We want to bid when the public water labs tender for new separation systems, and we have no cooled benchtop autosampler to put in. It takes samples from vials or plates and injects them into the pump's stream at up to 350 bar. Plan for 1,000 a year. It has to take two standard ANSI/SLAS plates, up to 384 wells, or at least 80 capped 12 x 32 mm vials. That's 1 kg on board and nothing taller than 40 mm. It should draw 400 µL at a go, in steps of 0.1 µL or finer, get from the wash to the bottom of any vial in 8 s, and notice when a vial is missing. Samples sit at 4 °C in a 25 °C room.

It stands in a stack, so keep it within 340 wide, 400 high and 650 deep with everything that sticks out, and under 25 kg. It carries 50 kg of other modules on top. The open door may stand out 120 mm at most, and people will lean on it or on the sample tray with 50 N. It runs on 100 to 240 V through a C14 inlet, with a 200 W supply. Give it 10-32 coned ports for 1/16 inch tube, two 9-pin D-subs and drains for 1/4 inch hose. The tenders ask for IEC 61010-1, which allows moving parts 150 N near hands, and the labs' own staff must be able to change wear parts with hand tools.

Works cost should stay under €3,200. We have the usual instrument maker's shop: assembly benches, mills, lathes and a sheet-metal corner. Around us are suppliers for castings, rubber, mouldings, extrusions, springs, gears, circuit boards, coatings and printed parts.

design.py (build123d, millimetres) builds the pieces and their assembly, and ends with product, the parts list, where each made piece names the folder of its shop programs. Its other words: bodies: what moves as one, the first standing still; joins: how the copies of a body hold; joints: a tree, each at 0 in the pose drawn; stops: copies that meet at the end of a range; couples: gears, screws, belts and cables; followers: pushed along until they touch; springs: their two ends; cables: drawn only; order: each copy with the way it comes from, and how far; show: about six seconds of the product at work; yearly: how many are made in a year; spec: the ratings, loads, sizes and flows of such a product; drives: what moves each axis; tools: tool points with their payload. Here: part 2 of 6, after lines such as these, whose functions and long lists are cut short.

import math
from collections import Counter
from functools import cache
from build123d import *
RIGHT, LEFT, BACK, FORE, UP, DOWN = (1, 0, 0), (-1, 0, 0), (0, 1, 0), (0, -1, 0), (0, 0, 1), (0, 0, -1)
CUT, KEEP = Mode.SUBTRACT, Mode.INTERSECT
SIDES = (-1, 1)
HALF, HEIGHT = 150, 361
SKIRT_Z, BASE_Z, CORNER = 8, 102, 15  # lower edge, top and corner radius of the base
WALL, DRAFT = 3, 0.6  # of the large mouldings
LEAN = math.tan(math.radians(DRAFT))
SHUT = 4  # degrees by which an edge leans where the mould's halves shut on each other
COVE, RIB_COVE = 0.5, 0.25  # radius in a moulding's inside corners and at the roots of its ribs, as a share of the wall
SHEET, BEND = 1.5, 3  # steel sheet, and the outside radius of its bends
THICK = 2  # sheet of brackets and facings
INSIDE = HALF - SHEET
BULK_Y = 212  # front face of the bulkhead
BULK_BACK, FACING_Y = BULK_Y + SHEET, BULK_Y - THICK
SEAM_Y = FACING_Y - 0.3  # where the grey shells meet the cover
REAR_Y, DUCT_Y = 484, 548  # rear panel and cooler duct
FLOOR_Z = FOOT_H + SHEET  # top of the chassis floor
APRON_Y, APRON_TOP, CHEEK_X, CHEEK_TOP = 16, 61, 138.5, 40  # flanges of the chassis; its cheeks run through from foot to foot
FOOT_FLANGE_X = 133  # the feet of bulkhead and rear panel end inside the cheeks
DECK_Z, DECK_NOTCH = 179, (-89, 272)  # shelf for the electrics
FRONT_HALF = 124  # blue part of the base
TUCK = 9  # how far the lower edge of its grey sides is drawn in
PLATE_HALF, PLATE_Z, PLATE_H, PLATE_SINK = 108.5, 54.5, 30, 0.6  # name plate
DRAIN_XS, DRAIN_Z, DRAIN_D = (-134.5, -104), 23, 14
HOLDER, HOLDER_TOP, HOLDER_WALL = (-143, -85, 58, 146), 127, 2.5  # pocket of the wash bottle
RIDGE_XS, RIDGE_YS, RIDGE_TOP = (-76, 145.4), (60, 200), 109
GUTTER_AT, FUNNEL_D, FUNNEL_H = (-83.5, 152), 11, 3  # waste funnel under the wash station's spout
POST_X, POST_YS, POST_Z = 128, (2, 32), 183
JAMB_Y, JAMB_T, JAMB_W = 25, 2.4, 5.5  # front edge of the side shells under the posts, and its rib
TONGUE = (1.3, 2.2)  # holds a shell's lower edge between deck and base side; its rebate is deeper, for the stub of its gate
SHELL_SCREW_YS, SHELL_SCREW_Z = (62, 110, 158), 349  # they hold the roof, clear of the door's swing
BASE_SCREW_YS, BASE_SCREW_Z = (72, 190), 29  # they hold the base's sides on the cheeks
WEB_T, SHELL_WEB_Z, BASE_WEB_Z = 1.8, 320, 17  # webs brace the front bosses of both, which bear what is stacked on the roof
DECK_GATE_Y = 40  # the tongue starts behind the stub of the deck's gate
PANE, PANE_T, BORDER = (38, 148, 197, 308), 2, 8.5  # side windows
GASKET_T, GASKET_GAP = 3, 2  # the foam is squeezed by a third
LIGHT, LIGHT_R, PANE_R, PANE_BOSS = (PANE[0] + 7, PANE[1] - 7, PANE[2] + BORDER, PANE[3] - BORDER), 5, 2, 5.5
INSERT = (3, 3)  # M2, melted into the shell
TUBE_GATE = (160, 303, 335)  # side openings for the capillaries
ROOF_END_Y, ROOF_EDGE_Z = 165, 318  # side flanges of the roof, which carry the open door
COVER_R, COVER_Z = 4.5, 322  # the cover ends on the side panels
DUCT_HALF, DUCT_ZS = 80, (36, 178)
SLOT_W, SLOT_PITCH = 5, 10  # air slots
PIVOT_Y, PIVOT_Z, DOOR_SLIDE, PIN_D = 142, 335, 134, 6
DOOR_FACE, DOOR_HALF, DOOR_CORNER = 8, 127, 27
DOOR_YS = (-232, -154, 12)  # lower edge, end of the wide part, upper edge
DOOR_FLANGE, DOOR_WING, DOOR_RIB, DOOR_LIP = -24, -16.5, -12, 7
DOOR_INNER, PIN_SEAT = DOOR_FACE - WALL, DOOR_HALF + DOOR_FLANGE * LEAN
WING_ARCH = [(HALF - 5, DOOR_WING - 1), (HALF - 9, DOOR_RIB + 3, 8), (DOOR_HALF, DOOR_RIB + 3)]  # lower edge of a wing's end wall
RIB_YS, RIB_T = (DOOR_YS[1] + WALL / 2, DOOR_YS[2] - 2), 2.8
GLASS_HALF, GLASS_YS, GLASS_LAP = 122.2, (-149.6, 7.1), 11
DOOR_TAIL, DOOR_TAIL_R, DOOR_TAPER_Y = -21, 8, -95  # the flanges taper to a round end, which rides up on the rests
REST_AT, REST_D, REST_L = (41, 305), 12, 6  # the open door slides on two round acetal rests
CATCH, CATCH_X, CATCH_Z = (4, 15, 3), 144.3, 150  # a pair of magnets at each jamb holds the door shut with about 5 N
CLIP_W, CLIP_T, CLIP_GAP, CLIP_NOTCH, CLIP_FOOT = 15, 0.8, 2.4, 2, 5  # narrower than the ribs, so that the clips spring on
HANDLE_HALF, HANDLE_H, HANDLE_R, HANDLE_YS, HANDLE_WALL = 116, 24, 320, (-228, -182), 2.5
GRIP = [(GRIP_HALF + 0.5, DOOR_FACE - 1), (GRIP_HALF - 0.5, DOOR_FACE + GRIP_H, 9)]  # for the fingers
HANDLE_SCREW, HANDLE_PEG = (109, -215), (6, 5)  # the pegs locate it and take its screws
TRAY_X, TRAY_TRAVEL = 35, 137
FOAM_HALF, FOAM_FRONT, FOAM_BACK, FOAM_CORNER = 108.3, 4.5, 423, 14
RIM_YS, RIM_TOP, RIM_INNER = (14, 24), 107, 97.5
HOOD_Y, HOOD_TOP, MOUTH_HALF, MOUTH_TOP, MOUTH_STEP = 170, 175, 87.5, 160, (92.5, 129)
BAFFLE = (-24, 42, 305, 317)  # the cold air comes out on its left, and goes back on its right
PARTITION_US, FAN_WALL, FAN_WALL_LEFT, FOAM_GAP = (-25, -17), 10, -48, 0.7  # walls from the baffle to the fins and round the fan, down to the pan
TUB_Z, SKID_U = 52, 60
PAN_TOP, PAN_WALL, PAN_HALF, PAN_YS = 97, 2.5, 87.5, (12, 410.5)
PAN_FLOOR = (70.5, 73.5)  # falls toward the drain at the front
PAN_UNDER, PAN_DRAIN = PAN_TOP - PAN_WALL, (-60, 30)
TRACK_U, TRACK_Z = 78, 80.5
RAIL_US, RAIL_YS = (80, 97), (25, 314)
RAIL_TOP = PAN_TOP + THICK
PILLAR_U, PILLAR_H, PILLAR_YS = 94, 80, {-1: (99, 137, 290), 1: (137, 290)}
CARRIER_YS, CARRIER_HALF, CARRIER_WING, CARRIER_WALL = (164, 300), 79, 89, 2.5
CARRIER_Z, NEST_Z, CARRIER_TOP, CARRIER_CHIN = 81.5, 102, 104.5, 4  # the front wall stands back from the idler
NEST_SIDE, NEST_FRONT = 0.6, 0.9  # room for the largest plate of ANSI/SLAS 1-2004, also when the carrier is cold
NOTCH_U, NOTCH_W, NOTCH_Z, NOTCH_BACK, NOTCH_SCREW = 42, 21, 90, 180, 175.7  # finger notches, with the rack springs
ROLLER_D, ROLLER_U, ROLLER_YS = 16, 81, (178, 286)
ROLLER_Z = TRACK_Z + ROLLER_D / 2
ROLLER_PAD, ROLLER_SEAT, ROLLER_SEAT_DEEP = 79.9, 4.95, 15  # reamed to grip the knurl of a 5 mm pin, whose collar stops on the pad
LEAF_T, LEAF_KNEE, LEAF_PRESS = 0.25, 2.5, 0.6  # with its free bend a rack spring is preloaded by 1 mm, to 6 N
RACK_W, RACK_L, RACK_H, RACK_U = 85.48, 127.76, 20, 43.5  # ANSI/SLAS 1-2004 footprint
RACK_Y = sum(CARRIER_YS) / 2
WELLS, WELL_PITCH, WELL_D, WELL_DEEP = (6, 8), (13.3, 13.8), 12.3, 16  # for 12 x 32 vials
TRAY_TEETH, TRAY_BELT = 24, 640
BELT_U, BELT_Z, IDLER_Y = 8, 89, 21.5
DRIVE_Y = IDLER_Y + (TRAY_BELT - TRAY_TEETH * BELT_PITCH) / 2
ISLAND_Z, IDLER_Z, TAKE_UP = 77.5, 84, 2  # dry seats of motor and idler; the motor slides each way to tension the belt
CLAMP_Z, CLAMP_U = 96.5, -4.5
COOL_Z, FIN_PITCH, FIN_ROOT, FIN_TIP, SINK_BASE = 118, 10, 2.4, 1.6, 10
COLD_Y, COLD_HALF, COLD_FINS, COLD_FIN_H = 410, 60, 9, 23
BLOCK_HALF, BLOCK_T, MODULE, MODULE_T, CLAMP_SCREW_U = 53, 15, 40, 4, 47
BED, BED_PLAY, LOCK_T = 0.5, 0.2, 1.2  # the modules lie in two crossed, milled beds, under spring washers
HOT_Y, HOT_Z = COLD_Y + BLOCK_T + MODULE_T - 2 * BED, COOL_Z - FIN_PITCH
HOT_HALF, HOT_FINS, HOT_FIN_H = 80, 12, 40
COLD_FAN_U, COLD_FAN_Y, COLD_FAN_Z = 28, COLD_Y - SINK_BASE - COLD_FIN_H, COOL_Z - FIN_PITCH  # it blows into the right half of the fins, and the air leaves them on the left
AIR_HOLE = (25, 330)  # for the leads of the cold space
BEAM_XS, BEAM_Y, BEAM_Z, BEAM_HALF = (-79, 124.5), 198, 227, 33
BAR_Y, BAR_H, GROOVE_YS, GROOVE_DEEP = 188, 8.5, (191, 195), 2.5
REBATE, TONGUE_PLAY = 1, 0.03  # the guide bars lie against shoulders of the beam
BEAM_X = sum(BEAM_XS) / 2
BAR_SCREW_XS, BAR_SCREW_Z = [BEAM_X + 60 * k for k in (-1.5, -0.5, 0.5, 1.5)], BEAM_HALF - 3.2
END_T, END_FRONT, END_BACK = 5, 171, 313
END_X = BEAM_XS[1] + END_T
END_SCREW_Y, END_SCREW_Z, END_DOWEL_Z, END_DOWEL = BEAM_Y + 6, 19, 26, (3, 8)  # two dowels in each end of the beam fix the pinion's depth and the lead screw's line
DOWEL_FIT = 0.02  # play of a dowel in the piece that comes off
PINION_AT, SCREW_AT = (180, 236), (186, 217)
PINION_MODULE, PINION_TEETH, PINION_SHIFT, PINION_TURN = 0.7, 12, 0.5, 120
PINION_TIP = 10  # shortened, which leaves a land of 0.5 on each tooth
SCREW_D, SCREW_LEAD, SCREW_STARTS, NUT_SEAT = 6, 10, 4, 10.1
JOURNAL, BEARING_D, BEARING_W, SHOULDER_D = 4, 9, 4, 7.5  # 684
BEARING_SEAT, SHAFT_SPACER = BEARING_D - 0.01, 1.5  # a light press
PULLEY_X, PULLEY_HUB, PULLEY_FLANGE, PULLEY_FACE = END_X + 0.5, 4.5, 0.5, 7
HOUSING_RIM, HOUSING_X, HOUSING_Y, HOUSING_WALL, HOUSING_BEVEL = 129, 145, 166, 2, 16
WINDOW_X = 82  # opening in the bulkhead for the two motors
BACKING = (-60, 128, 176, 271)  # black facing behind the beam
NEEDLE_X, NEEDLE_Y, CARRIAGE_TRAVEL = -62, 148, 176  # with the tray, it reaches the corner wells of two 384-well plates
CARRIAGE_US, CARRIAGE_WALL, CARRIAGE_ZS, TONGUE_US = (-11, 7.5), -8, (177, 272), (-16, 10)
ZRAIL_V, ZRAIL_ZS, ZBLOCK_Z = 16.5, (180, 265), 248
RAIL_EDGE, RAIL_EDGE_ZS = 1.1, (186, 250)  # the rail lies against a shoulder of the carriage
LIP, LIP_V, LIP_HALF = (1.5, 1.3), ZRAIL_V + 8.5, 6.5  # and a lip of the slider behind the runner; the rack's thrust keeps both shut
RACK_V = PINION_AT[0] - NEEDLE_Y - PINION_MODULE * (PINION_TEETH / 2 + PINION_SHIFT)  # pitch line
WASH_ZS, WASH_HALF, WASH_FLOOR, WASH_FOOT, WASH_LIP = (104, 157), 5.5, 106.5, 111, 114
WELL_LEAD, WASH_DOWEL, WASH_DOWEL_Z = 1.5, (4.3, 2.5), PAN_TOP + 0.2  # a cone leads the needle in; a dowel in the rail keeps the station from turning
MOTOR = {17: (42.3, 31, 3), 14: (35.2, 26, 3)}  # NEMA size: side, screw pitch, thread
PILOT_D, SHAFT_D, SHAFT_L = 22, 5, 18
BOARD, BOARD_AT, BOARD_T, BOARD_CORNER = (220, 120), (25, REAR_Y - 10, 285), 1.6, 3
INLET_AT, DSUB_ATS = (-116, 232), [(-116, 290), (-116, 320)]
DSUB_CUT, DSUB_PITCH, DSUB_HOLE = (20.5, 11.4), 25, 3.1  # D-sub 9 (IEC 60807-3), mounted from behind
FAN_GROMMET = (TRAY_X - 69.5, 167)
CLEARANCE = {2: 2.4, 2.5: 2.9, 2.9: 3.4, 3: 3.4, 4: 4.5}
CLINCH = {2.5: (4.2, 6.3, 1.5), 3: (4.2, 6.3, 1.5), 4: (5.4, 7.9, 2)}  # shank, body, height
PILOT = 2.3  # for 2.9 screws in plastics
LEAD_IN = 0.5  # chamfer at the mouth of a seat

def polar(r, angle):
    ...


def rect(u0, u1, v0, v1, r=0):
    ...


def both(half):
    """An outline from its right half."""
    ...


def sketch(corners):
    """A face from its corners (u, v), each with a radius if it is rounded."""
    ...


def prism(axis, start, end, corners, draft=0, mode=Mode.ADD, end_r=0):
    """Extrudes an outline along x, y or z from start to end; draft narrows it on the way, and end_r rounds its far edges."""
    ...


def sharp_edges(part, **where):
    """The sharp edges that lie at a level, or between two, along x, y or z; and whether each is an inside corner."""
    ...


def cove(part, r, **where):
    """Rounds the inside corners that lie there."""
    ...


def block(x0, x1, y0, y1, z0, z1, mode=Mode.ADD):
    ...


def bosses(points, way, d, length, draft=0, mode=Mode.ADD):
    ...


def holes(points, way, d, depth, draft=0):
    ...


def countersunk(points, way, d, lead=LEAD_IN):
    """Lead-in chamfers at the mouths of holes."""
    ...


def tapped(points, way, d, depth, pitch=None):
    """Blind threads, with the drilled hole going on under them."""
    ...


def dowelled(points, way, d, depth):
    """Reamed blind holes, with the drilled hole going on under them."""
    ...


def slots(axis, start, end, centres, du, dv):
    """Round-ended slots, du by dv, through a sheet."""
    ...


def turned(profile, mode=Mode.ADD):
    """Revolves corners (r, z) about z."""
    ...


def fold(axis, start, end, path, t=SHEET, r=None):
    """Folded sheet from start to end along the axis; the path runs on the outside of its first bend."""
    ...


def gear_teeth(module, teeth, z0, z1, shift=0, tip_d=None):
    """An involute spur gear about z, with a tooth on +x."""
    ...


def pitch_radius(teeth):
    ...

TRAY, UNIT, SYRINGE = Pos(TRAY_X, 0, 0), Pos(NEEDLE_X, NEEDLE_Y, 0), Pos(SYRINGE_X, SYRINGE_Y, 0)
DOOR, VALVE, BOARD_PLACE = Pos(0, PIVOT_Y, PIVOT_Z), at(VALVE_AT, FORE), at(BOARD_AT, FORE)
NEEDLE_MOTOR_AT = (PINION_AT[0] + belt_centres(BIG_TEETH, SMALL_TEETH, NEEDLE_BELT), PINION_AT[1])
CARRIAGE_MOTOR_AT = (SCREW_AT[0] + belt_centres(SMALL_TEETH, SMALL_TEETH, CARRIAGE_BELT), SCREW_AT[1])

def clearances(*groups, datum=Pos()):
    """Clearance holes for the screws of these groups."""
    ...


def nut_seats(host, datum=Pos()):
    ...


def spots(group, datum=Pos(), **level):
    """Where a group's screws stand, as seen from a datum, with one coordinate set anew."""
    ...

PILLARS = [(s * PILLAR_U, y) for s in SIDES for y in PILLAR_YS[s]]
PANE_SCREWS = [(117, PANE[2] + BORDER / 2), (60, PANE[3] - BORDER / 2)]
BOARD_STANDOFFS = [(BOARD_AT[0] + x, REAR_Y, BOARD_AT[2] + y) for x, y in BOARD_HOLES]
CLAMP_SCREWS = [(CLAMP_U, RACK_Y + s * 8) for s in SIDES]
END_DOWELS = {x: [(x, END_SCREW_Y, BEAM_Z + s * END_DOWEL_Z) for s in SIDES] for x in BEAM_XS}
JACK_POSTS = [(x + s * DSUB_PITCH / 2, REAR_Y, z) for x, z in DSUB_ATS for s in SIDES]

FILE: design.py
def dee(width, height, r):
    """The outline of a D-sub, whose sides lean by 10 degrees."""
    corner, lean = width / 2 + r * (1 / math.tan(math.radians(40)) - 1), height * math.tan(math.radians(10))
    return both([(corner - lean, -height / 2, r), (corner, height / 2, r)])


def make_rear_panel():
    edge, low, face = INSIDE - BEND, FLOOR_Z + BEND, REAR_Y - SHEET
    with BuildPart() as panel:
        prism("y", face, REAR_Y, rect(-edge, edge, low, HEIGHT - SHEET))
        for s in SIDES:
            fold("z", low + 2, HEIGHT - 6.5, [(s * 130, REAR_Y), (s * INSIDE, REAR_Y), (s * INSIDE, REAR_Y - 22)])
        fold("x", -FOOT_FLANGE_X, FOOT_FLANGE_X, [(REAR_Y, 30), (REAR_Y, FLOOR_Z), (REAR_Y - 19, FLOOR_Z)])
        holes([(TRAY_X, face, HOT_Z)], BACK, 116, SHEET)
        holes([(FAN_GROMMET[0], face, FAN_GROMMET[1])], BACK, 12, SHEET)
        prism("y", face, REAR_Y, rect(INLET_AT[0] - 13.75, INLET_AT[0] + 13.75, INLET_AT[1] - 23.75, INLET_AT[1] + 23.75, 1.5), mode=CUT)  # IEC C14 module
        for x, z in DSUB_ATS:
            prism("y", face, REAR_Y, [(x + u, z + v, r) for u, v, r in dee(*DSUB_CUT, 3.3)], mode=CUT)
        holes(JACK_POSTS, FORE, DSUB_HOLE, SHEET)
        slots("y", face, REAR_Y, [(BOARD_AT[0] + SLOT_PITCH * k, 210) for k in range(-9, 10)], SLOT_W, 16)
        holes(BOARD_STANDOFFS, FORE, CLINCH[3][0], SHEET)
        clearances("cover low", "deck rear", "earth")
        nut_seats("Rear panel")
    return panel.part


def make_cover():
    with BuildPart() as cover:
        fold("y", FACING_Y, REAR_Y, [(-HALF, COVER_Z), (-HALF, HEIGHT), (HALF, HEIGHT), (HALF, COVER_Z)], r=COVER_R - SHEET)
        clearances("cover front", "cover rear")
    return cover.part


@cache
def make_side_panel():
    with BuildPart() as panel:
        prism("x", INSIDE, HALF, rect(FACING_Y, REAR_Y, SKIRT_Z, COVER_Z - 0.3, 1))
        slots("x", INSIDE, HALF, [(HOT_Y + 8, HOT_Z + SLOT_PITCH * k) for k in (*range(-5, 6), *range(15, 19))], 44, SLOT_W)  # air for the hot sink and the electrics
        clearances("cover low", "panel front", "panel rear")
    return panel.part


def make_duct():
    low, high = DUCT_ZS
    with BuildPart() as duct:
        fold("z", low + BEND, high - BEND, both([(DUCT_HALF + 16, REAR_Y), (DUCT_HALF - SHEET, REAR_Y), (DUCT_HALF - SHEET, DUCT_Y - SHEET)]))
        for z in DUCT_ZS:
            fold("x", 5 - DUCT_HALF, DUCT_HALF - 5, [(DUCT_Y, HOT_Z), (DUCT_Y, z), (REAR_Y + 0.5, z)])
        slots("y", DUCT_Y - SHEET, DUCT_Y, [(46 * a, HOT_Z + SLOT_PITCH * k) for a in (-1, 0, 1) for k in range(-5, 6)], 40, SLOT_W)
        clearances("duct", datum=TRAY)
    return duct.part


def make_roof():
    outer, front = POST_X + SHEET, POST_YS[0]
    with BuildPart() as roof:
        prism("z", HEIGHT - SHEET, HEIGHT, both([(outer - BEND, front + BEND), (outer - BEND, ROOF_END_Y + 2), (outer, ROOF_END_Y + 2), (outer, SEAM_Y)]))
        fold("x", BEND + 2 - outer, outer - BEND - 2, [(30, HEIGHT), (front, HEIGHT), (front, HEIGHT - 10)])
        for s in SIDES:
            fold("y", front + BEND, ROOF_END_Y, [(s * 100, HEIGHT), (s * outer, HEIGHT), (s * outer, ROOF_EDGE_Z)])
            prism("x", s * POST_X, s * outer, rect(*POST_YS, POST_Z, HEIGHT - BEND - 2))  # lines the post
            prism("x", s * POST_X, s * outer, rect(POST_YS[1] - 8, REST_AT[0] + 7, REST_AT[1] - 7, ROOF_EDGE_Z + 8, 5))  # carries the door's rest
        slots("x", -outer, outer, [(PIVOT_Y - DOOR_SLIDE / 2, PIVOT_Z)], DOOR_SLIDE + PIN_D + 0.2, PIN_D + 0.2)  # the door's tracks
        clearances("roof", "left shell", "right shell", "door rests")
    return roof.part


def make_name_plate():
    with BuildPart() as plate:
        prism("y", PLATE_SINK - SHEET, PLATE_SINK, rect(-PLATE_HALF, PLATE_HALF, PLATE_Z - PLATE_H / 2, PLATE_Z + PLATE_H / 2, 5))
        clearances("name plate")
    return plate.part


def make_left_trim():
    x, _, z = spots("left trim")[0]
    with BuildPart() as trim:
        prism("y", FACING_Y, BULK_Y, [(-INSIDE, BASE_Z + 1), (-144, BASE_Z + 1), (-144, z - 12, 2), (x + 5, z - 5, 4), (x + 5, z + 5, 4), (-141, z + 12, 2), (-141, 354), (-INSIDE, 354)])
        clearances("left trim")
    return trim.part


def make_right_trim():
    tabs = [[(143, z - 9, 1), (x - 5, z - 5, 4), (x - 5, z + 5, 4), (143, z + 5, 1)] for x, _, z in spots("deck trim") + spots("trim tops")]
    with BuildPart() as trim:
        prism("y", FACING_Y, BULK_Y, [(INSIDE, HOOD_TOP + 1), (143, HOOD_TOP + 1), *tabs[0], *tabs[1], (143, 354), (INSIDE, 354)])
        clearances("deck trim", "trim tops")
    return trim.part


# ---- Mouldings of the housing


def face_back(z):
    """The drafted inner side of the base's face."""
    return 2.5 + (z - PLATE_Z) * LEAN


def make_base_front():
    gap, rim = WALL + 0.3, FOAM_HALF + 0.5
    with BuildPart() as front:
        deck = [(FRONT_HALF, WALL - 0.5), (FRONT_HALF, gap + 0.2), (HALF - gap, gap + 0.2, CORNER - gap), (HALF - gap, BULK_Y - 0.3)]
        prism("z", BASE_Z - WALL, BASE_Z, both(deck))
        under = BASE_Z - WALL
        face = [(0, SKIRT_Z), (face_back(SKIRT_Z), SKIRT_Z), (face_back(under), under, COVE * WALL), (2 * WALL, under), (2 * WALL, BASE_Z), (0, BASE_Z, 1.8)]
        prism("x", -FRONT_HALF, FRONT_HALF, face)
        opening = both([(rim - 12.2, RIM_YS[0] - 0.5), (rim, RIM_YS[0] + 11.7), (rim, BULK_Y)])
        prism("z", BASE_Z - WALL, BASE_Z, [(TRAY_X + u, y) for u, y in opening], mode=CUT)
        prism("z", BASE_Z, HOLDER_TOP, rect(*HOLDER, 3), DRAFT)
        cove(front.part, COVE * HOLDER_WALL, z=BASE_Z)
        prism("z", HOLDER_TOP, BASE_Z, rect(HOLDER[0] + HOLDER_WALL, HOLDER[1] - HOLDER_WALL, HOLDER[2] + HOLDER_WALL, HOLDER[3] - HOLDER_WALL, 1.8), DRAFT, CUT, COVE * HOLDER_WALL)
        for x in RIDGE_XS:  # keep spills out of the cold space and guide the right shell
            prism("z", BASE_Z, RIDGE_TOP, rect(x - 1.25, x + 1.25, *RIDGE_YS), 1)
        cove(front.part, RIB_COVE * WALL, x=(-HALF, 0), z=BASE_Z)
        holes([(*GUTTER_AT, BASE_Z)], DOWN, 8.4, WALL, 1)  # for the waste funnel
        prism("y", 0, PLATE_SINK, rect(-PLATE_HALF - 0.5, PLATE_HALF + 0.5, PLATE_Z - PLATE_H / 2 - 0.5, PLATE_Z + PLATE_H / 2 + 0.5, 5.5), mode=CUT)
        holes([(DRAIN_XS[1], 0, DRAIN_Z)], BACK, DRAIN_D, WALL)
        clearances("name plate")
    return front.part


@cache
def base_side():
    """The grey right corner and side of the base."""
    centre, tuck = (HALF - CORNER, CORNER + 0.2, 0), 8
    section = [(CORNER, BASE_Z + 1), (CORNER, SKIRT_Z + 5, tuck), (CORNER - tuck, SKIRT_Z - 3), (CORNER - tuck - 2.1, SKIRT_Z - 0.9), (CORNER - WALL, SKIRT_Z + 6.25, tuck - WALL), (CORNER - WALL, BASE_Z + 1)]
    with BuildPart() as side:
        profile, axis = Pos(centre) * Plane.XZ.location * sketch(section), Axis(centre, DOWN)
        revolve(profile, axis, 89)
        extrude(profile.rotate(axis, 89), amount=CORNER, dir=(*polar(1, 181), 0))
        extrude(profile, amount=SEAM_Y, dir=BACK)
        prism("x", FRONT_HALF + 0.3, HALF + 1, rect(-5, SEAM_Y + 0.2, SKIRT_Z - 0.2, BASE_Z + 0.2), DRAFT, KEEP)
        block(HALF - WALL - 1, HALF - WALL + TONGUE[0] + 0.2, JAMB_Y + 4, SEAM_Y - 7, BASE_Z - WALL, BASE_Z + 1, CUT)
        block(HALF - TUCK, HALF - TUCK + 2.5, SEAM_Y / 2 - 4, SEAM_Y / 2 + 4, SKIRT_Z - 0.2, SKIRT_Z + 0.1)  # land for the gate
        prism("x", HALF - WALL, FOAM_HALF + TRAY_X + 0.7, rect(40, 205, BASE_Z - WALL - 2, BASE_Z - WALL), 1)  # carries the blue deck
        bosses(spots("right base side", x=HALF - WALL), LEFT, 7, HALF - WALL - CHEEK_X, 1)
        prism("x", HALF - WALL, CHEEK_X, rect(BASE_SCREW_YS[0] - WEB_T / 2, BASE_SCREW_YS[0] + WEB_T / 2, BASE_WEB_Z, CHEEK_TOP), 1)  # web of the front boss
        holes(spots("right base side", x=CHEEK_X), RIGHT, PILOT, 9.5, DRAFT)
    return side.part


def make_right_base_side():
    with BuildPart() as side:
        add(base_side())
    return side.part


def left_base_moulding():
    return base_side().mirror(Plane.YZ)


def make_left_base_side():
    with BuildPart() as side:
        add(left_base_moulding())
        holes([(DRAIN_XS[0], -1, DRAIN_Z)], BACK, DRAIN_D, APRON_Y + 3)
    return side.part


@cache
def side_shell():
    """The right wall of the shroud, with its post."""
    rim, inner, (front, back) = POST_X + SHEET, HALF - WALL, POST_YS
    with BuildPart() as shell:
        prism("x", rim, HALF, rect(front, SEAM_Y + 0.2, POST_Z, HEIGHT, 3), DRAFT)
        prism("z", POST_Z - 1, HEIGHT + 1, [(rim - 1, front - 1), (HALF, front - 1), (HALF, SEAM_Y + 1), (rim - 1, SEAM_Y + 1)], mode=KEEP)
        fillet(shell.faces().sort_by(Axis.X)[-1].edges(), 2.5)
        prism("x", rim, inner, rect(front + WALL, SEAM_Y + 5, POST_Z + WALL, HEIGHT - WALL, 1.8), DRAFT, CUT, COVE * WALL)
        prism("x", rim, inner, rect(back, SEAM_Y + 5, POST_Z - 5, POST_Z + 10), DRAFT, CUT)
        prism("x", inner, HALF, rect(JAMB_Y, SEAM_Y, BASE_Z, POST_Z + WALL))
        with BuildPart():  # rib of the jamb, with a slanted foot
            prism("x", inner, inner - JAMB_W, rect(JAMB_Y, JAMB_Y + JAMB_T, RIDGE_TOP - 2, POST_Z + 1), 1)
            prism("y", JAMB_Y, JAMB_Y + JAMB_T, [(inner, RIDGE_TOP - 1), (inner - JAMB_W - 1, RIDGE_TOP + 7), (inner - JAMB_W - 1, BASE_Z), (inner, BASE_Z)], mode=CUT)
        cove(shell.part, RIB_COVE * JAMB_T, x=inner, y=JAMB_Y + JAMB_T)
        prism("x", inner, DOOR_HALF - 3.5, rect(back + 0.3, back + 2.8, 212, 218), DRAFT)  # the shut door lies against it
        block(inner, inner + TONGUE[0], DECK_GATE_Y + 8, SEAM_Y - 8, BASE_Z - TONGUE[1], BASE_Z)
        bosses(spots("right shell", x=inner), LEFT, 6.5, inner - rim, 1)
        cove(shell.part, RIB_COVE * WALL, x=inner, z=(PANE[3], HEIGHT))
        for y in SHELL_SCREW_YS[:2]:
            with BuildPart():  # web of the boss, with a slanted foot
                prism("x", inner + 1, rim, rect(y - WEB_T / 2, y + WEB_T / 2, SHELL_WEB_Z - 3, HEIGHT - 1), DRAFT)
                prism("y", y - WEB_T, y + WEB_T, [(inner + 1, SHELL_WEB_Z - 4), (inner + 1, SHELL_WEB_Z - 1), (rim, SHELL_SCREW_Z - 2), (rim, SHELL_WEB_Z - 4)], mode=CUT)
        holes(spots("right shell", x=rim), RIGHT, PILOT, 9.5, DRAFT)
        bosses(spots("right pane", x=inner), LEFT, PANE_BOSS, GASKET_GAP)
        holes(spots("right pane", x=inner - GASKET_GAP), RIGHT, INSERT[0], INSERT[1] + 0.6)
        prism("x", inner, HALF, rect(*LIGHT, LIGHT_R), mode=CUT)
        prism("x", inner, HALF, rect(TUBE_GATE[0], SEAM_Y + 10, *TUBE_GATE[1:], 8), mode=CUT)
    return shell.part


def make_right_shell():
    with BuildPart() as shell:
        add(side_shell())
    return shell.part


def make_left_shell():
    with BuildPart() as shell:
        add(mirror(side_shell(), Plane.YZ, mode=Mode.PRIVATE))
    return shell.part


@cache
def make_pane():
    with BuildPart() as pane:
        prism("z", -PANE_T / 2, PANE_T / 2, rect(*PANE, PANE_R))
        holes([(*p, -PANE_T) for p in PANE_SCREWS], UP, 2.6, 2 * PANE_T)
    return pane.part


@cache
def make_pane_gasket():
    with BuildPart() as gasket:
        prism("z", -GASKET_T / 2, GASKET_T / 2, rect(*PANE, PANE_R))
        prism("z", -GASKET_T, GASKET_T, rect(*LIGHT, LIGHT_R), mode=CUT)
        holes([(*p, -GASKET_T) for p in PANE_SCREWS], UP, PANE_BOSS + 0.1, 2 * GASKET_T)
    return gasket.part


@cache
def make_drain_outlet():
    with BuildPart() as outlet:  # takes a 1/4 inch hose in front and a 6 mm one behind; M8 through the chassis
        turned([(2, 13.5), (3.5, 13.5), (3.5, 5), (5.7, 5), (5.7, 13.5), (6.7, 13.5), (6.7, 0), (3.2, 0), (3.2, -2), (4, -2), (4, -6.5), (3.2, -7.3), (3.2, -15.5), (2.7, -17), (2, -17)])
    return outlet.part


def make_waste_funnel():
    """Takes the wash waste through the deck to its 6 mm hose; M8."""
    rim = FUNNEL_D / 2
    with BuildPart() as funnel:
        turned([(2, 0.5), (rim - 1, FUNNEL_H), (rim, FUNNEL_H), (rim, 0), (3.2, 0), (3.2, -2), (4, -2), (4, -7.5), (3.2, -8.3), (3.2, -16.5), (2.7, -18), (2, -18)])
    return funnel.part


# ---- Door


def door_section(inset):
    return both([(HALF - inset, DOOR_WING - 10), (HALF - inset, DOOR_FACE - inset, DOOR_CORNER - inset)])


def door_moulding():
    (low, step, high), r = DOOR_YS, COVE * RIB_T
    with BuildPart() as wide:  # wraps round the corners like the base
        prism("y", low - 1, step + 1, door_section(0))
        prism("z", DOOR_WING, DOOR_FACE, rect(-HALF - 1, HALF + 1, low, step + 0.2), DRAFT, KEEP)
        with BuildPart(mode=CUT) as hollow:
            prism("y", low, step, door_section(WALL))
            prism("z", DOOR_WING - 1, DOOR_FACE, rect(-HALF, HALF, low + 2.5, step - 2.5), DRAFT, KEEP)
            fillet([edge for k in (0, -1) for edge in hollow.faces().sort_by(Axis.Y)[k].edges().sort_by(Axis.Z)[1:]], r)
            for s in SIDES:  # seats of the catch's magnets
                prism("z", DOOR_FACE, DOOR_WING + CATCH[2], rect(*sorted((s * (CATCH_X - 1.5), s * HALF)), CATCH_Z - PIVOT_Z - CATCH[1] / 2, CATCH_Z - PIVOT_Z + CATCH[1] / 2), 1, CUT)
        prism("y", low - 1, low + 5, door_section(DOOR_LIP), mode=CUT)
        prism("y", step - 5, step + 1, both([*WING_ARCH, (DOOR_HALF - 0.3, DOOR_INNER)]), mode=CUT)
    with BuildPart() as door:
        prism("z", DOOR_FLANGE, DOOR_FACE, [(-DOOR_HALF, step - 2), (DOOR_HALF, step - 2), (DOOR_HALF, high, 1), (-DOOR_HALF, high, 1)], DRAFT)
        prism("z", DOOR_FLANGE, DOOR_INNER, rect(WALL - DOOR_HALF, DOOR_HALF - WALL, step - 5, high + 5), DRAFT, CUT)
        prism("x", -HALF, HALF, [(step - 2, DOOR_FLANGE - 1), (step - 2, DOOR_RIB + 2), (step + 3, DOOR_FLANGE + 3), (step + 12, DOOR_FLANGE), (step + 12, DOOR_FLANGE - 1)], mode=CUT)
        tail = [(DOOR_TAPER_Y, DOOR_FLANGE), (high, DOOR_TAIL, DOOR_TAIL_R), (high, DOOR_RIB), (high + 1, DOOR_RIB), (high + 1, DOOR_FLANGE - 1), (DOOR_TAPER_Y, DOOR_FLANGE - 1)]
        prism("x", -HALF, HALF, tail, mode=CUT)
        add(wide.part)
        for y in RIB_YS:
            prism("z", DOOR_INNER, DOOR_RIB, rect(1.5 - DOOR_HALF, DOOR_HALF - 1.5, y - RIB_T / 2, y + RIB_T / 2), DRAFT)
        cove(door.part, r, x=(1.5 - DOOR_HALF, DOOR_HALF - 1.5), y=RIB_YS)
        cove(door.part, r, y=RIB_YS[0] - RIB_T / 2, z=DOOR_INNER)
        prism("z", DOOR_INNER, DOOR_FACE, rect(GLASS_LAP - GLASS_HALF, GLASS_HALF - GLASS_LAP, GLASS_YS[0] + GLASS_LAP, GLASS_YS[1] - GLASS_LAP, 10), mode=CUT)
        bosses(spots("handle", DOOR, z=DOOR_INNER), DOWN, 10, 4, 1)
        cove(door.part, RIB_COVE * WALL, y=HANDLE_YS, z=DOOR_INNER)
        holes(spots("handle", DOOR, z=DOOR_FACE), DOWN, HANDLE_PEG[0] + 0.3, HANDLE_PEG[1], 1)
        clearances("handle", datum=DOOR)
    return door.part


def make_door():
    with BuildPart() as door:
        add(door_moulding())
        clearances("door pins", datum=DOOR)
    return door.part


def make_door_glass():
    with BuildPart() as glass:
        prism("z", DOOR_INNER - PANE_T, DOOR_INNER, rect(-GLASS_HALF, GLASS_HALF, *GLASS_YS, 3))
    return glass.part


@cache
def make_clip():
    """Grips a rib of the door, whose edge ends above its bends; its inner leg, toward +y, has a foot that lies on the window."""
    side, reach, crown = CLIP_GAP / 2, DOOR_INNER - PANE_T - DOOR_RIB, -CLIP_T
    with BuildPart() as clip:
        fold("x", -CLIP_W / 2, CLIP_W / 2, [(side + CLIP_FOOT, reach), (side, reach), (side, crown), (-side, crown), (-side, reach - 1.4), (-side - 1.6, reach + 1.3)], CLIP_T)
        holes([(s * CLIP_W / 2, 0, reach * 0.6) for s in SIDES], FORE, CLIP_NOTCH, 2 * CLIP_GAP)
    return clip.part

def make_handle():
    front, back = HANDLE_YS
    axis = Axis((0, 0, DOOR_FACE + HANDLE_H - HANDLE_R), BACK)

    def bow(inset, mode):
        top, foot = DOOR_FACE + HANDLE_H - inset, DOOR_FACE - 2
        section = sketch([(front + inset, foot), (front + 5 + inset, top, 7 - inset), (front + 24 - inset / 2, top, 12 - inset), (back - 1.4 * inset, foot)])
        revolve((Plane.YZ * section).rotate(axis, -25), axis, 50, mode=mode)

    with BuildPart() as handle:
        bow(0, Mode.ADD)
        prism("z", DOOR_FACE, DOOR_FACE + HANDLE_H + 1, rect(-HANDLE_HALF, HANDLE_HALF, front - 5, back + 5), 1, KEEP)
        with BuildPart(mode=CUT):
            bow(HANDLE_WALL, Mode.ADD)
            prism("z", DOOR_FACE - 1, DOOR_FACE + HANDLE_H, rect(-HANDLE_SCREW[0], HANDLE_SCREW[0], front - 5, back + 5), 10, KEEP)
            bosses(spots("handle", DOOR, z=DOOR_FACE + 14), DOWN, 7, 16, 1, CUT)
        prism("y", front - 1, front + 9, both(GRIP), mode=CUT)
        bosses(spots("handle", DOOR, z=DOOR_FACE), DOWN, *HANDLE_PEG, 1)
        holes(spots("handle", DOOR, z=DOOR_FACE - HANDLE_PEG[1]), UP, PILOT, 8)
    return handle.part


@cache
def make_door_pin():
    with BuildPart() as pin:
        turned([(1.5, 0), (5, 0), (5, 1.1), (PIN_D / 2, 1.1), (PIN_D / 2, 6.5), (PIN_D / 2 - 0.5, 7), (1.5, 7)])
    return pin.part


@cache
def make_door_rest():
    with BuildPart() as rest:
        turned([(1.5, 0), (REST_D / 2, 0), (REST_D / 2, REST_L - LEAD_IN), (REST_D / 2 - LEAD_IN, REST_L), (1.5, REST_L)])
    return rest.part


# ---- Cold compartment


def foam_outline(front, corner):
    return both([(FOAM_HALF - corner, front), (FOAM_HALF, front + corner), (FOAM_HALF, FOAM_BACK)])


def make_tub():
    outside = PAN_HALF + PAN_WALL + 0.5
    with BuildPart() as tub:
        prism("z", PAN_UNDER, TUB_Z, foam_outline(FOAM_FRONT, FOAM_CORNER), 1)
        prism("z", TUB_Z - 1, APRON_TOP + 1, rect(-HALF, HALF, -5, APRON_Y + 4), 1, CUT)
        for s in SIDES:
            prism("z", TUB_Z, FLOOR_Z, rect(s * SKID_U - 10, s * SKID_U + 10, 70, 400, 4), 1)
        prism("z", PAN_UNDER, PAN_FLOOR[0] - PAN_WALL - 1, rect(-outside, outside, PAN_YS[0] - 3, PAN_YS[1] + 3, 4), DRAFT, CUT)
        prism("z", PAN_UNDER, PAN_UNDER - 1.5, rect(-outside - 1, outside + 1, PAN_YS[0] - 4, PAN_YS[1] + 4, 5), 45, CUT)  # clears the root of the pan's flange
        prism("z", PAN_UNDER, TUB_Z, rect(BELT_U - 24, BELT_U + 24, DRIVE_Y - 24 - TAKE_UP, DRIVE_Y + 24 + TAKE_UP, 4), 1, CUT)  # for the tray motor
        holes([(*PAN_DRAIN, PAN_UNDER)], DOWN, 12, PAN_UNDER - TUB_Z, 1)
        for u, y in PILLARS:
            prism("z", PAN_UNDER, TUB_Z, rect(*sorted(u + math.copysign(1, u) * reach for reach in (-10, 6)), y - 6, y + 6, 3), DRAFT, CUT)
    return tub.part


def make_hood():
    with BuildPart() as hood:  # with the rim of the floor
        prism("z", PAN_TOP, RIM_TOP - 3, foam_outline(RIM_YS[0], 12), 1)
        prism("z", RIM_TOP - 3, RIM_TOP, both([(FOAM_HALF - 14, RIM_YS[0] + 2), (FOAM_HALF - 2.5, RIM_YS[0] + 13.5), (FOAM_HALF - 2.5, HOOD_Y + 5)]), 10)
        prism("z", RIM_TOP - 3, HOOD_TOP, rect(0.2 - FOAM_HALF, FOAM_HALF - 0.2, HOOD_Y, FOAM_BACK - 0.2, 3), DRAFT)
        fillet(hood.faces().sort_by(Axis.Z)[-1].edges(), 2)
        prism("z", RIM_TOP, PAN_TOP, both([(RIM_INNER - 6, RIM_YS[1]), (RIM_INNER + 0.2, RIM_YS[1] + 6), (RIM_INNER + 0.2, HOOD_Y)]), 1, CUT)
        for half, top in ((RIM_INNER, RIM_TOP + 1), MOUTH_STEP, (MOUTH_HALF + 0.7, MOUTH_TOP)):
            prism("z", PAN_TOP, top, rect(-half, half, HOOD_Y - 3, PAN_YS[1] + 0.7), DRAFT, CUT)
        prism("z", PAN_TOP, COOL_Z + MODULE / 2 + 0.2, rect(-BLOCK_HALF - 0.7, BLOCK_HALF + 0.7, PAN_YS[1] - 5, FOAM_BACK + 5), DRAFT, CUT)  # for the cold block
        prism("z", RIM_TOP + 1, WASH_ZS[0] - 1, rect(-RIM_INNER - 5.5, 2 - RIM_INNER, NEEDLE_Y - 17, NEEDLE_Y + 7, 1), 1, CUT)  # for the wash station's foot
        prism("z", MOUTH_TOP, RAIL_TOP + 2, rect(*BAFFLE, 3), 1)
        back, floor, fan = COLD_FAN_Y - FOAM_GAP / 2, PAN_FLOOR[1] + FOAM_GAP, 30 + FOAM_GAP / 2
        with BuildPart():  # parts the air's way out from its way back
            prism("z", MOUTH_TOP, floor, rect(*PARTITION_US, BAFFLE[2] + 1, back - 2), DRAFT)
            prism("z", MOUTH_TOP, floor, rect(FAN_WALL_LEFT, RIM_INNER + 2, back - FAN_WALL, back), DRAFT)
            for edge, top in ((PAN_HALF, PAN_TOP), (TRACK_U, TRACK_Z + FOAM_GAP)):  # follows the pan's side and ledge
                prism("z", top, floor - 1, rect(edge - FOAM_GAP, FOAM_HALF, back - FAN_WALL - 5, back + 5), -1, CUT)
            prism("z", COLD_FAN_Z + fan, floor - 1, rect(COLD_FAN_U - fan, COLD_FAN_U + fan, back - FAN_WALL - 5, back + 5), -DRAFT, CUT)
        for u0, u1 in ((-RIM_INNER + 5, -74), (-11, 9), (74, RIM_INNER - 5)):
            prism("z", RAIL_TOP + 0.5, RIM_TOP + 2, rect(u0, u1, RIM_YS[1] - 6, RIM_YS[1] + 2, 3), 5)
        prism("z", HOOD_TOP, DECK_Z, rect(-40, -10, 360, 400, 4), 5)  # the deck holds it down
        holes([(*AIR_HOLE, HOOD_TOP)], DOWN, 12, HOOD_TOP - MOUTH_TOP, 1)
    return hood.part


def make_pan():
    def trough(grow, mode):
        """The room in the pan, grown by the wall."""
        front, back = PAN_YS[0] - grow, PAN_YS[1] + grow
        side, track, ledge, low = PAN_HALF + grow, TRACK_U + grow, TRACK_Z - grow, PAN_FLOOR[0] - 8
        lean = lambda depth: depth * math.tan(math.radians(1))
        with BuildPart() as room:
            prism("y", 0, FOAM_BACK, both([(track - lean(ledge - low), low), (track, ledge, PAN_WALL - grow * COVE), (side - lean(PAN_TOP - ledge), ledge), (side, PAN_TOP)]))
            prism("x", -HALF, HALF, [(0, PAN_FLOOR[0] - grow), (FOAM_BACK, PAN_FLOOR[1] - grow), (FOAM_BACK, PAN_TOP), (0, PAN_TOP)], mode=KEEP)
            prism("z", PAN_TOP, low, rect(-HALF, HALF, front, back), 1, KEEP)
            if mode == CUT:  # leaves the idler's seat
                prism("z", floor, IDLER_Z, rect(BELT_U - 6.5, BELT_U + 6.5, PAN_YS[0] - 1, IDLER_Y + 8), 1, CUT)
            fillet([edge for edge, hollow in sharp_edges(room.part).items() if not hollow and edge.center().Z < PAN_TOP - 1], r + grow)
        add(room.part, mode=mode)

    motor, floor, r = MOTOR[17][0] / 2 + 1, PAN_FLOOR[0] - 1, COVE * PAN_WALL
    with BuildPart() as pan:
        prism("z", PAN_UNDER, PAN_TOP, foam_outline(FOAM_FRONT, FOAM_CORNER))
        trough(PAN_WALL, Mode.ADD)
        cove(pan.part, r, z=PAN_UNDER)
        trough(0, CUT)
        island = motor + PAN_WALL
        prism("z", PAN_FLOOR[1] - 2, ISLAND_Z, rect(BELT_U - island, BELT_U + island, DRIVE_Y - island - TAKE_UP, DRIVE_Y + island + TAKE_UP, 5), 2, end_r=PAN_WALL)
        cove(pan.part, r, y=(DRIVE_Y - 2 * island, DRIVE_Y + 2 * island))
        prism("z", floor, ISLAND_Z - PAN_WALL, rect(BELT_U - motor, BELT_U + motor, DRIVE_Y - motor - TAKE_UP, DRIVE_Y + motor + TAKE_UP, 3), 2, CUT, 1)
        slots("z", floor, ISLAND_Z, [(BELT_U, DRIVE_Y)], PILOT_D + 0.2, PILOT_D + 0.2 + 2 * TAKE_UP)
        slots("z", floor, ISLAND_Z, [p[:2] for p in spots("tray motor", TRAY)], CLEARANCE[3], CLEARANCE[3] + 2 * TAKE_UP)
        prism("z", floor - 3, IDLER_Z - PAN_WALL, rect(BELT_U - 3.9, BELT_U + 3.9, PAN_YS[0] + 0.5, IDLER_Y + 5.6, 1.5), 1, CUT)  # keeps the idler's nut from turning
        holes([(BELT_U, IDLER_Y, IDLER_Z)], DOWN, 4.2, PAN_WALL)
        bosses([(*PAN_DRAIN, floor)], DOWN, 7.5, 14, 1)
        holes([(*PAN_DRAIN, floor + 2)], DOWN, 4.6, 16, 1)
        bosses([(*p, PAN_UNDER) for p in PILLARS], DOWN, 7, PAN_UNDER - FLOOR_Z - PILLAR_H, 1)
        holes([(*p, PAN_TOP) for p in PILLARS], DOWN, CLEARANCE[3], PAN_TOP - FLOOR_Z - PILLAR_H)
        holes(spots("tray sensor", TRAY, z=PAN_TOP), DOWN, CLEARANCE[3], 1)  # clears the tip of the sensor's screw
    return pan.part


def rail(side):
    with BuildPart() as strip:
        prism("z", PAN_TOP, RAIL_TOP, rect(*sorted(side * u for u in RAIL_US), RAIL_YS[0] + 6, RAIL_YS[1], 1.5))
        holes([(side * PILLAR_U, y, PAN_TOP) for y in PILLAR_YS[side]], UP, CLEARANCE[3], THICK)
    return strip.part


def make_left_rail():
    with BuildPart() as strip:
        add(rail(-1))
        holes([(NEEDLE_X + WASH_DOWEL[0] - TRAY_X, NEEDLE_Y + WASH_DOWEL[1], PAN_TOP)], UP, 3.05, THICK)  # for the wash station's dowel
    return strip.part


def make_right_rail():
    with BuildPart() as strip:
        add(rail(1))
        holes(spots("tray sensor", TRAY, z=PAN_TOP), UP, 2, THICK)
    return strip.part


def carrier_moulding():
    (front, back), deck, wall = CARRIER_YS, NEST_Z - CARRIER_WALL, CARRIER_WALL
    nest, r, skirt = RACK_U + RACK_W / 2 + NEST_SIDE, COVE * wall, (front + CARRIER_CHIN + 0.3, back - 1.5)
    with BuildPart() as carrier:
        prism("z", deck, CARRIER_Z, rect(-CARRIER_HALF, CARRIER_HALF, *skirt, 4), DRAFT)
        prism("z", deck, CARRIER_TOP, rect(-CARRIER_WING, CARRIER_WING, front, back, 3), 1)
        cove(carrier.part, r, z=deck)
        with BuildPart(mode=CUT) as hollow:
            prism("z", CARRIER_Z, deck, rect(wall - CARRIER_HALF, CARRIER_HALF - wall, skirt[0] + wall, skirt[1] - wall), DRAFT)
            for s in SIDES:
                for y, end in zip(ROLLER_YS, skirt):  # a second wall for each roller's pin
                    prism("z", deck, CARRIER_Z + 1, rect(s * 69 - 1, s * 69 + 1, *sorted((end, y + math.copysign(9, y - end)))), DRAFT, CUT)
                prism("z", deck, NOTCH_Z - 2, rect(s * NOTCH_U - NOTCH_W / 2 - 2, s * NOTCH_U + NOTCH_W / 2 + 2, front + 1, NOTCH_BACK + 2), 1, CUT)
            prism("z", deck, CLAMP_Z, rect(CLAMP_U - 6.5, CLAMP_U + 6.5, RACK_Y - 15, RACK_Y + 15, 3), 1, CUT)  # seat of the belt clamp
            corners = hollow.edges().filter_by(lambda edge: edge.bounding_box().size.Z > deck - CARRIER_Z - 0.1)
            fillet(list(hollow.faces().sort_by(Axis.Z)[-1].edges()) + list(corners), r)
        prism("z", CARRIER_TOP + 3, NEST_Z, rect(-nest, nest, RACK_Y - RACK_L / 2 - NEST_FRONT, RACK_Y + RACK_L / 2 + 0.1, 1), 1, CUT)  # the springs push the racks to its back wall
        prism("z", CARRIER_TOP, CARRIER_TOP + 2.5, rect(-10, 10, front + 0.5, front + 3), 1)
        prism("z", NEST_Z, CARRIER_TOP, rect(-0.6, 0.6, front + 2, back - 2))  # between the racks
        for s in SIDES:
            for y in ROLLER_YS:  # pads that run along the rail
                prism("z", deck, ROLLER_Z - 5, rect(*sorted((s * (ROLLER_PAD - 2.8), s * ROLLER_PAD)), y - 6, y + 6), DRAFT)
            u, half = s * NOTCH_U, NOTCH_W / 2
            prism("z", deck, NOTCH_Z - 2, rect(u - half - 2, u + half + 2, front + 1, NOTCH_BACK + 2), 1)
            prism("z", CARRIER_TOP, NOTCH_Z, rect(u - half, u + half, front - 5, NOTCH_BACK + 0.8, 2), SHUT, CUT, 0.5)
            prism("z", deck, NEST_Z, rect(u - 22, u + 22, NOTCH_BACK + 12, back - 20, 6), mode=CUT)  # lets cold air under the rack
            x = BELT_U + s * pitch_radius(TRAY_TEETH)
            prism("y", front, back, [(x - 2.4, CARRIER_Z), (x + 2.4, CARRIER_Z), (x + 2.1, BELT_Z + 4.5, 2), (x - 2.1, BELT_Z + 4.5, 2)], mode=CUT)
        cove(carrier.part, r, z=NOTCH_Z - 2)
        prism("z", CARRIER_TOP, CLAMP_Z + wall, rect(CLAMP_U - 3.7, CLAMP_U + 3.7, RACK_Y - 12.5, RACK_Y + 12.5, 2), 1, CUT)
        holes([(*p, CLAMP_Z) for p in CLAMP_SCREWS], UP, CLEARANCE[3], wall)
        bosses(spots("rack springs", TRAY, z=NOTCH_Z - 2), DOWN, 6, 6, 1)
        holes(spots("rack springs", TRAY, z=NOTCH_Z), DOWN, PILOT, 6.9)
        block(77, 83.5, back - 1, back + 9, RAIL_TOP + 3.3, RAIL_TOP + 4.5)  # flag for the home sensor
    return carrier.part


def make_carrier():
    with BuildPart() as carrier:
        add(carrier_moulding())
        for s in SIDES:
            seats = [(s * ROLLER_PAD, y, ROLLER_Z) for y in ROLLER_YS]
            holes(seats, (-s, 0, 0), ROLLER_SEAT, ROLLER_SEAT_DEEP)
            countersunk(seats, (-s, 0, 0), ROLLER_SEAT)
    return carrier.part


@cache
def make_roller_pin():
    """Its shank is knurled; its collar stops on the carrier, and the roller's inner ring on the collar."""
    collar = ROLLER_PAD - 0.05 - ROLLER_U
    with BuildPart() as pin:
        turned([(0, -15), (2, -15), (2.5, -14.5), (2.5, collar), (3.5, collar), (3.5, 0), (2.503, 0), (2.503, 4.5), (2, 5), (0, 5)])
    return pin.part


@cache
def make_rack_spring():
    face, knee = RACK_Y - RACK_L / 2 + LEAF_PRESS - LEAF_T, NEST_Z + LEAF_KNEE
    run, rise = polar(4.5, 55)  # lead-in
    with BuildPart() as spring:
        fold("x", -7, 7, [(NOTCH_BACK - 0.8, NOTCH_Z), (face, NOTCH_Z), (face, knee), (face - run, knee + rise)], LEAF_T, 1.2)
        holes([(0, NOTCH_SCREW, NOTCH_Z)], UP, CLEARANCE[3], 1)
    return spring.part


@cache
def make_rack():
    band, floor = RACK_H - 6.4, RACK_H - WELL_DEEP - 1.3
    grid = lambda count, pitch: [pitch * (k - (count - 1) / 2) for k in range(count)]
    with BuildPart() as rack:
        prism("z", 0, band, rect(-RACK_W / 2, RACK_W / 2, -RACK_L / 2, RACK_L / 2, 3), DRAFT)
        prism("z", band, RACK_H, rect(0.6 - RACK_W / 2, RACK_W / 2 - 0.6, 0.6 - RACK_L / 2, RACK_L / 2 - 0.6, 2.5), 1)
        holes([(x, y, RACK_H) for x in grid(WELLS[0], WELL_PITCH[0]) for y in grid(WELLS[1], WELL_PITCH[1])], DOWN, WELL_D, WELL_DEEP, DRAFT)
        prism("z", 0, floor, rect(1.5 - RACK_W / 2, RACK_W / 2 - 1.5, 1.5 - RACK_L / 2, RACK_L / 2 - 1.5, 1.5), 1, CUT)
        holes([(x, s * (RACK_L / 2 + 0.3), band) for s in SIDES for x in grid(WELLS[0] - 1, WELL_PITCH[0])], DOWN, 1.6, 9, 1)  # flutes in the end walls
        between = grid(WELLS[1] - 1, WELL_PITCH[1])
        holes([(x, y, floor) for x in grid(WELLS[0] - 1, WELL_PITCH[0]) for y in between], UP, 4.6, RACK_H - floor - 1.5, 1)  # cored
        holes([(s * 38.8, y, floor) for s in SIDES for y in between], UP, 3.8, RACK_H - floor - 1.5, 1)
        for s in SIDES:
            prism("z", floor, RACK_H - 1.5, rect(-40.6, 40.6, *sorted((s * 56, s * 61.8)), 1.5), 1, CUT)
    return rack.part


# ---- Cooler


def fin_profile(fins, height):
    """The section of a heat sink; its flat face lies on y = 0 and the fins point to +y."""
    edge = (fins - 1) * FIN_PITCH / 2 + FIN_ROOT / 2
    outline = [(0, -edge)]
    for k in range(fins):
        z = (k - (fins - 1) / 2) * FIN_PITCH
        outline += [(SINK_BASE, z - FIN_ROOT / 2), (SINK_BASE + height, z - FIN_TIP / 2), (SINK_BASE + height, z + FIN_TIP / 2), (SINK_BASE, z + FIN_ROOT / 2)]
    return outline + [(0, edge)]


COLD_SINK, HOT_SINK = TRAY * Pos(0, COLD_Y, COOL_Z) * Rot(0, 0, 180), TRAY * Pos(0, HOT_Y, HOT_Z)


def make_cold_sink():
    with BuildPart() as sink:
        prism("x", -COLD_HALF, COLD_HALF, fin_profile(COLD_FINS, COLD_FIN_H))
        tapped(spots("cooler clamp", COLD_SINK, y=0), BACK, 4, 8.1)
        holes(spots("cold fan", COLD_SINK, y=0), BACK, 4, SINK_BASE)
    return sink.part


def make_hot_sink():
    with BuildPart() as sink:
        prism("x", -HOT_HALF, HOT_HALF, fin_profile(HOT_FINS, HOT_FIN_H))
        block(-HOT_HALF, HOT_HALF, 0, BED, COOL_Z - HOT_Z - MODULE / 2 - BED_PLAY, COOL_Z - HOT_Z + MODULE / 2 + BED_PLAY, CUT)
        holes(spots("cooler clamp", HOT_SINK, y=0), BACK, CLEARANCE[4], SINK_BASE)
        holes(spots("hot sink", HOT_SINK, y=0), BACK, 4, SINK_BASE)
    return sink.part


def make_cold_block():
    with BuildPart() as spacer:
        block(-BLOCK_HALF, BLOCK_HALF, 0, BLOCK_T, -MODULE / 2, MODULE / 2)
        block(-MODULE - 1 - BED_PLAY, MODULE + 1 + BED_PLAY, BLOCK_T - BED, BLOCK_T, -MODULE, MODULE, CUT)
        holes([(s * CLAMP_SCREW_U, 0, 0) for s in SIDES], BACK, 5, BLOCK_T)
    return spacer.part


def make_cooler_plate():
    with BuildPart() as plate:
        fold("x", -85, 85, [(HOT_Y - SHEET, 170), (HOT_Y - SHEET, FLOOR_Z), (HOT_Y + 21, FLOOR_Z)])
        prism("y", HOT_Y - SHEET, HOT_Y, rect(-BLOCK_HALF - 5, BLOCK_HALF + 5, COOL_Z - 23, COOL_Z + 23, 3), mode=CUT)
        clearances("hot sink", datum=TRAY)
        nut_seats("Cooler plate", TRAY)
    return plate.part


# ---- Cross beam


def make_backing():
    x0, x1, z0, z1 = BACKING
    low, high = BEAM_Z - BEAM_HALF + 0.5, BEAM_Z + BEAM_HALF - 0.5
    with BuildPart() as backing:
        prism("y", FACING_Y, BULK_Y, [(x0, z0, 2), (x1, z0, 9), (x1, low), (WINDOW_X, low, 1), (WINDOW_X, high, 1), (x1 - 7, high), (x1 - 7, z1, 1), (x0, z1, 2)])
        clearances("beam")
    return backing.part


def make_beam():
    with BuildPart() as beam:
        block(*BEAM_XS, BEAM_Y, FACING_Y, BEAM_Z - BEAM_HALF, BEAM_Z + BEAM_HALF)
        block(*BEAM_XS, BEAM_Y - REBATE, BEAM_Y, BEAM_Z - BEAM_HALF + BAR_H, BEAM_Z + BEAM_HALF - BAR_H)
        tapped(spots("bars", y=BEAM_Y), BACK, 2.5, 7)
        tapped(spots("beam", y=FACING_Y), FORE, 4, 9)
        tapped(spots("left end", x=BEAM_XS[0]), RIGHT, 3, 8)
        tapped(spots("right end", x=BEAM_XS[1]), LEFT, 3, 8)
        for x, inward in zip(BEAM_XS, (RIGHT, LEFT)):
            dowelled(END_DOWELS[x], inward, END_DOWEL[0], END_DOWEL[1] / 2)
        tapped(spots("carriage sensor", z=BEAM_Z + BEAM_HALF), DOWN, 2.5, 5)
    return beam.part


@cache
def make_guide_bar():
    """Its outer edge lies on z = 0, and its groove looks down."""
    screws, half = [(x - BEAM_X, BAR_Y, BAR_SCREW_Z - BEAM_HALF) for x in BAR_SCREW_XS], BEAM_XS[1] - BEAM_X
    with BuildPart() as bar:
        block(-half, half, BAR_Y, BEAM_Y, -BAR_H, 0)
        block(-half, half, *GROOVE_YS, -BAR_H, GROOVE_DEEP - BAR_H, CUT)
        holes(screws, BACK, 2.7, BEAM_Y - BAR_Y)
        holes(screws, BACK, 4.7, 2.6)
    return bar.part


def bearing_seats(face, way, room=0):
    centres = [(face, *PINION_AT), (face, *SCREW_AT)]
    holes(centres, way, BEARING_SEAT, BEARING_W + room)
    holes(centres, way, SHOULDER_D, END_T)
    countersunk(centres, way, BEARING_SEAT)


def dowel_seats(face, way):
    holes(END_DOWELS[face], way, END_DOWEL[0] + DOWEL_FIT, END_T)
    countersunk(END_DOWELS[face], way, END_DOWEL[0] + DOWEL_FIT, 0.3)


def make_left_end():
    low, high = BEAM_Z - BEAM_HALF, BEAM_Z + BEAM_HALF
    with BuildPart() as plate:
        prism("x", BEAM_XS[0] - END_T, BEAM_XS[0], [(END_FRONT, low + 14, 3), (END_FRONT + 14, low, 3), (FACING_Y - 0.5, low), (FACING_Y - 0.5, high), (END_FRONT + 14, high, 3), (END_FRONT, high - 14, 3)])
        bearing_seats(BEAM_XS[0], LEFT, 0.3)  # the right bearings, between shoulder and pulley, locate the shafts
        dowel_seats(BEAM_XS[0], LEFT)
        clearances("left end")
    return plate.part


def make_right_end():
    low, high = BEAM_Z - BEAM_HALF + 2, BEAM_Z + BEAM_HALF - 2
    with BuildPart() as plate:
        prism("x", BEAM_XS[1], END_X, [(END_FRONT, low + 13, 3), (END_FRONT + 13, low, 3), (END_BACK, low, 3), (END_BACK, high, 3), (END_FRONT + 13, high, 3), (END_FRONT, high - 13, 3)])
        bearing_seats(BEAM_XS[1], RIGHT)
        slots("x", BEAM_XS[1], END_X, [NEEDLE_MOTOR_AT, CARRIAGE_MOTOR_AT], PILOT_D + 3, PILOT_D + 0.1)  # the motors slide to tension their belts
        slots("x", BEAM_XS[1], END_X, [p[1:] for p in spots("beam motors")], 6.4, CLEARANCE[3])
        holes(spots("keepers"), RIGHT, 2.5, END_T)
        holes(spots("drive housing", x=BEAM_XS[1]), RIGHT, 3, END_T)
        dowel_seats(BEAM_XS[1], RIGHT)
        clearances("right end")
    return plate.part


def make_drive_housing():
    def outline(inset, back, r):
        half, bevel, front = BEAM_HALF + 0.5 - inset, HOUSING_BEVEL - 0.6 * inset, HOUSING_Y + inset
        return [(back, BEAM_Z - half), (back, BEAM_Z + half), (front + bevel, BEAM_Z + half, r), (front, BEAM_Z + half - bevel, r), (front, BEAM_Z - half + bevel, r), (front + bevel, BEAM_Z - half, r)]

    inner = HOUSING_X - HOUSING_WALL
    with BuildPart() as housing:
        prism("x", HOUSING_RIM, HOUSING_X, outline(0, SEAM_Y, 1), DRAFT)
        prism("x", HOUSING_RIM, inner, outline(HOUSING_WALL, SEAM_Y + 5, 1.5), DRAFT, CUT, COVE * HOUSING_WALL)
        bosses(spots("drive housing", x=inner), LEFT, 7, inner - END_X, 1)
        cove(housing.part, RIB_COVE * HOUSING_WALL, x=inner)
        holes(spots("drive housing"), LEFT, 3.6, HOUSING_X - END_X, DRAFT)
    return housing.part


def shaft_ends(length, collar, inset=0):
    """Journals for two 684 bearings; the one at the drive runs on into its pulley, with a flat."""
    shoulder, end = 2.7, length + PULLEY_X - BEAM_XS[1] + 12
    r = JOURNAL / 2
    turned([(0, -BEARING_W), (r - 0.3, -BEARING_W), (r, 0.3 - BEARING_W), (r, inset), (shoulder, inset), (shoulder, length - inset), (r, length - inset), (r, end - 0.3), (r - 0.3, end), (0, end)])
    block(r - 0.4, r, -r, r, length + collar, end, CUT)


def make_pinion_shaft():
    length = BEAM_XS[1] - BEAM_XS[0]
    with BuildPart() as shaft:
        shaft_ends(length, END_T + 0.7)
        gear_teeth(PINION_MODULE, PINION_TEETH, 2, length - 3, PINION_SHIFT, PINION_TIP)
    return shaft.part


# ---- Needle unit


def make_carriage():
    (left, right), (low, high) = CARRIAGE_US, CARRIAGE_ZS
    pinion, screw = [(y - NEEDLE_Y, z) for y, z in (PINION_AT, SCREW_AT)]
    gap, bar = BEAM_HALF - BAR_H - 2.1, BAR_Y - NEEDLE_Y - 0.5
    tongue, reach = (GROOVE_YS[0] - NEEDLE_Y + TONGUE_PLAY, GROOVE_YS[1] - NEEDLE_Y - TONGUE_PLAY), BEAM_HALF - BAR_H + GROOVE_DEEP - TONGUE_PLAY
    cheek, top = ZRAIL_V + 9, BEAM_Z + BEAM_HALF
    with BuildPart() as carriage:
        upper = [(tongue[1], reach), (tongue[0], reach), (tongue[0], gap, 2), (RACK_V + 1.7, gap)]
        prism("x", left, right, [(v, BEAM_Z + s * z, *r) for s in SIDES for v, z, *r in upper[::s]])
        for s in SIDES:  # the tongues run in the guide bars
            block(*TONGUE_US, *tongue, BEAM_Z + s * gap, BEAM_Z + s * reach)
        block(left, -LIP[0] - 0.7, cheek, bar, BEAM_Z - gap, BEAM_Z + gap)
        wall = [(4, low), (cheek, low), (cheek, BEAM_Z - gap, 2), (bar, BEAM_Z - gap), (bar, BEAM_Z + gap), (cheek, BEAM_Z + gap, 2), (cheek, top + 2, 2), (43, top + 2), (46.5, top + 3.2)]
        wall += [(50, top + 3.2), (50, top + 4.6), (46.3, top + 4.6, 2), (40, high, 3), (4, high, 2)]
        prism("x", left, CARRIAGE_WALL, wall)  # its tip is the flag for the home sensor
        block(left, -1, 4, cheek, low, ZRAIL_ZS[0])  # stops the piercing needle
        block(left, CARRIAGE_WALL + RAIL_EDGE, 4, ZRAIL_V - 3.5, *RAIL_EDGE_ZS)
        holes([(left, *pinion)], RIGHT, 11.2, right - left)
        holes([(left, *screw)], RIGHT, NUT_SEAT, right - left)
        countersunk([(left, *screw)], RIGHT, NUT_SEAT)
        tapped(spots("lead nut", UNIT, x=left), RIGHT, 2.5, 6.5)
        holes(spots("needle rail", UNIT, x=left), RIGHT, 2, CARRIAGE_WALL - left)
        holes(spots("needle sensor", UNIT, x=left) + spots("cable clip", UNIT, x=left), RIGHT, 2.5, CARRIAGE_WALL - left)
    return carriage.part
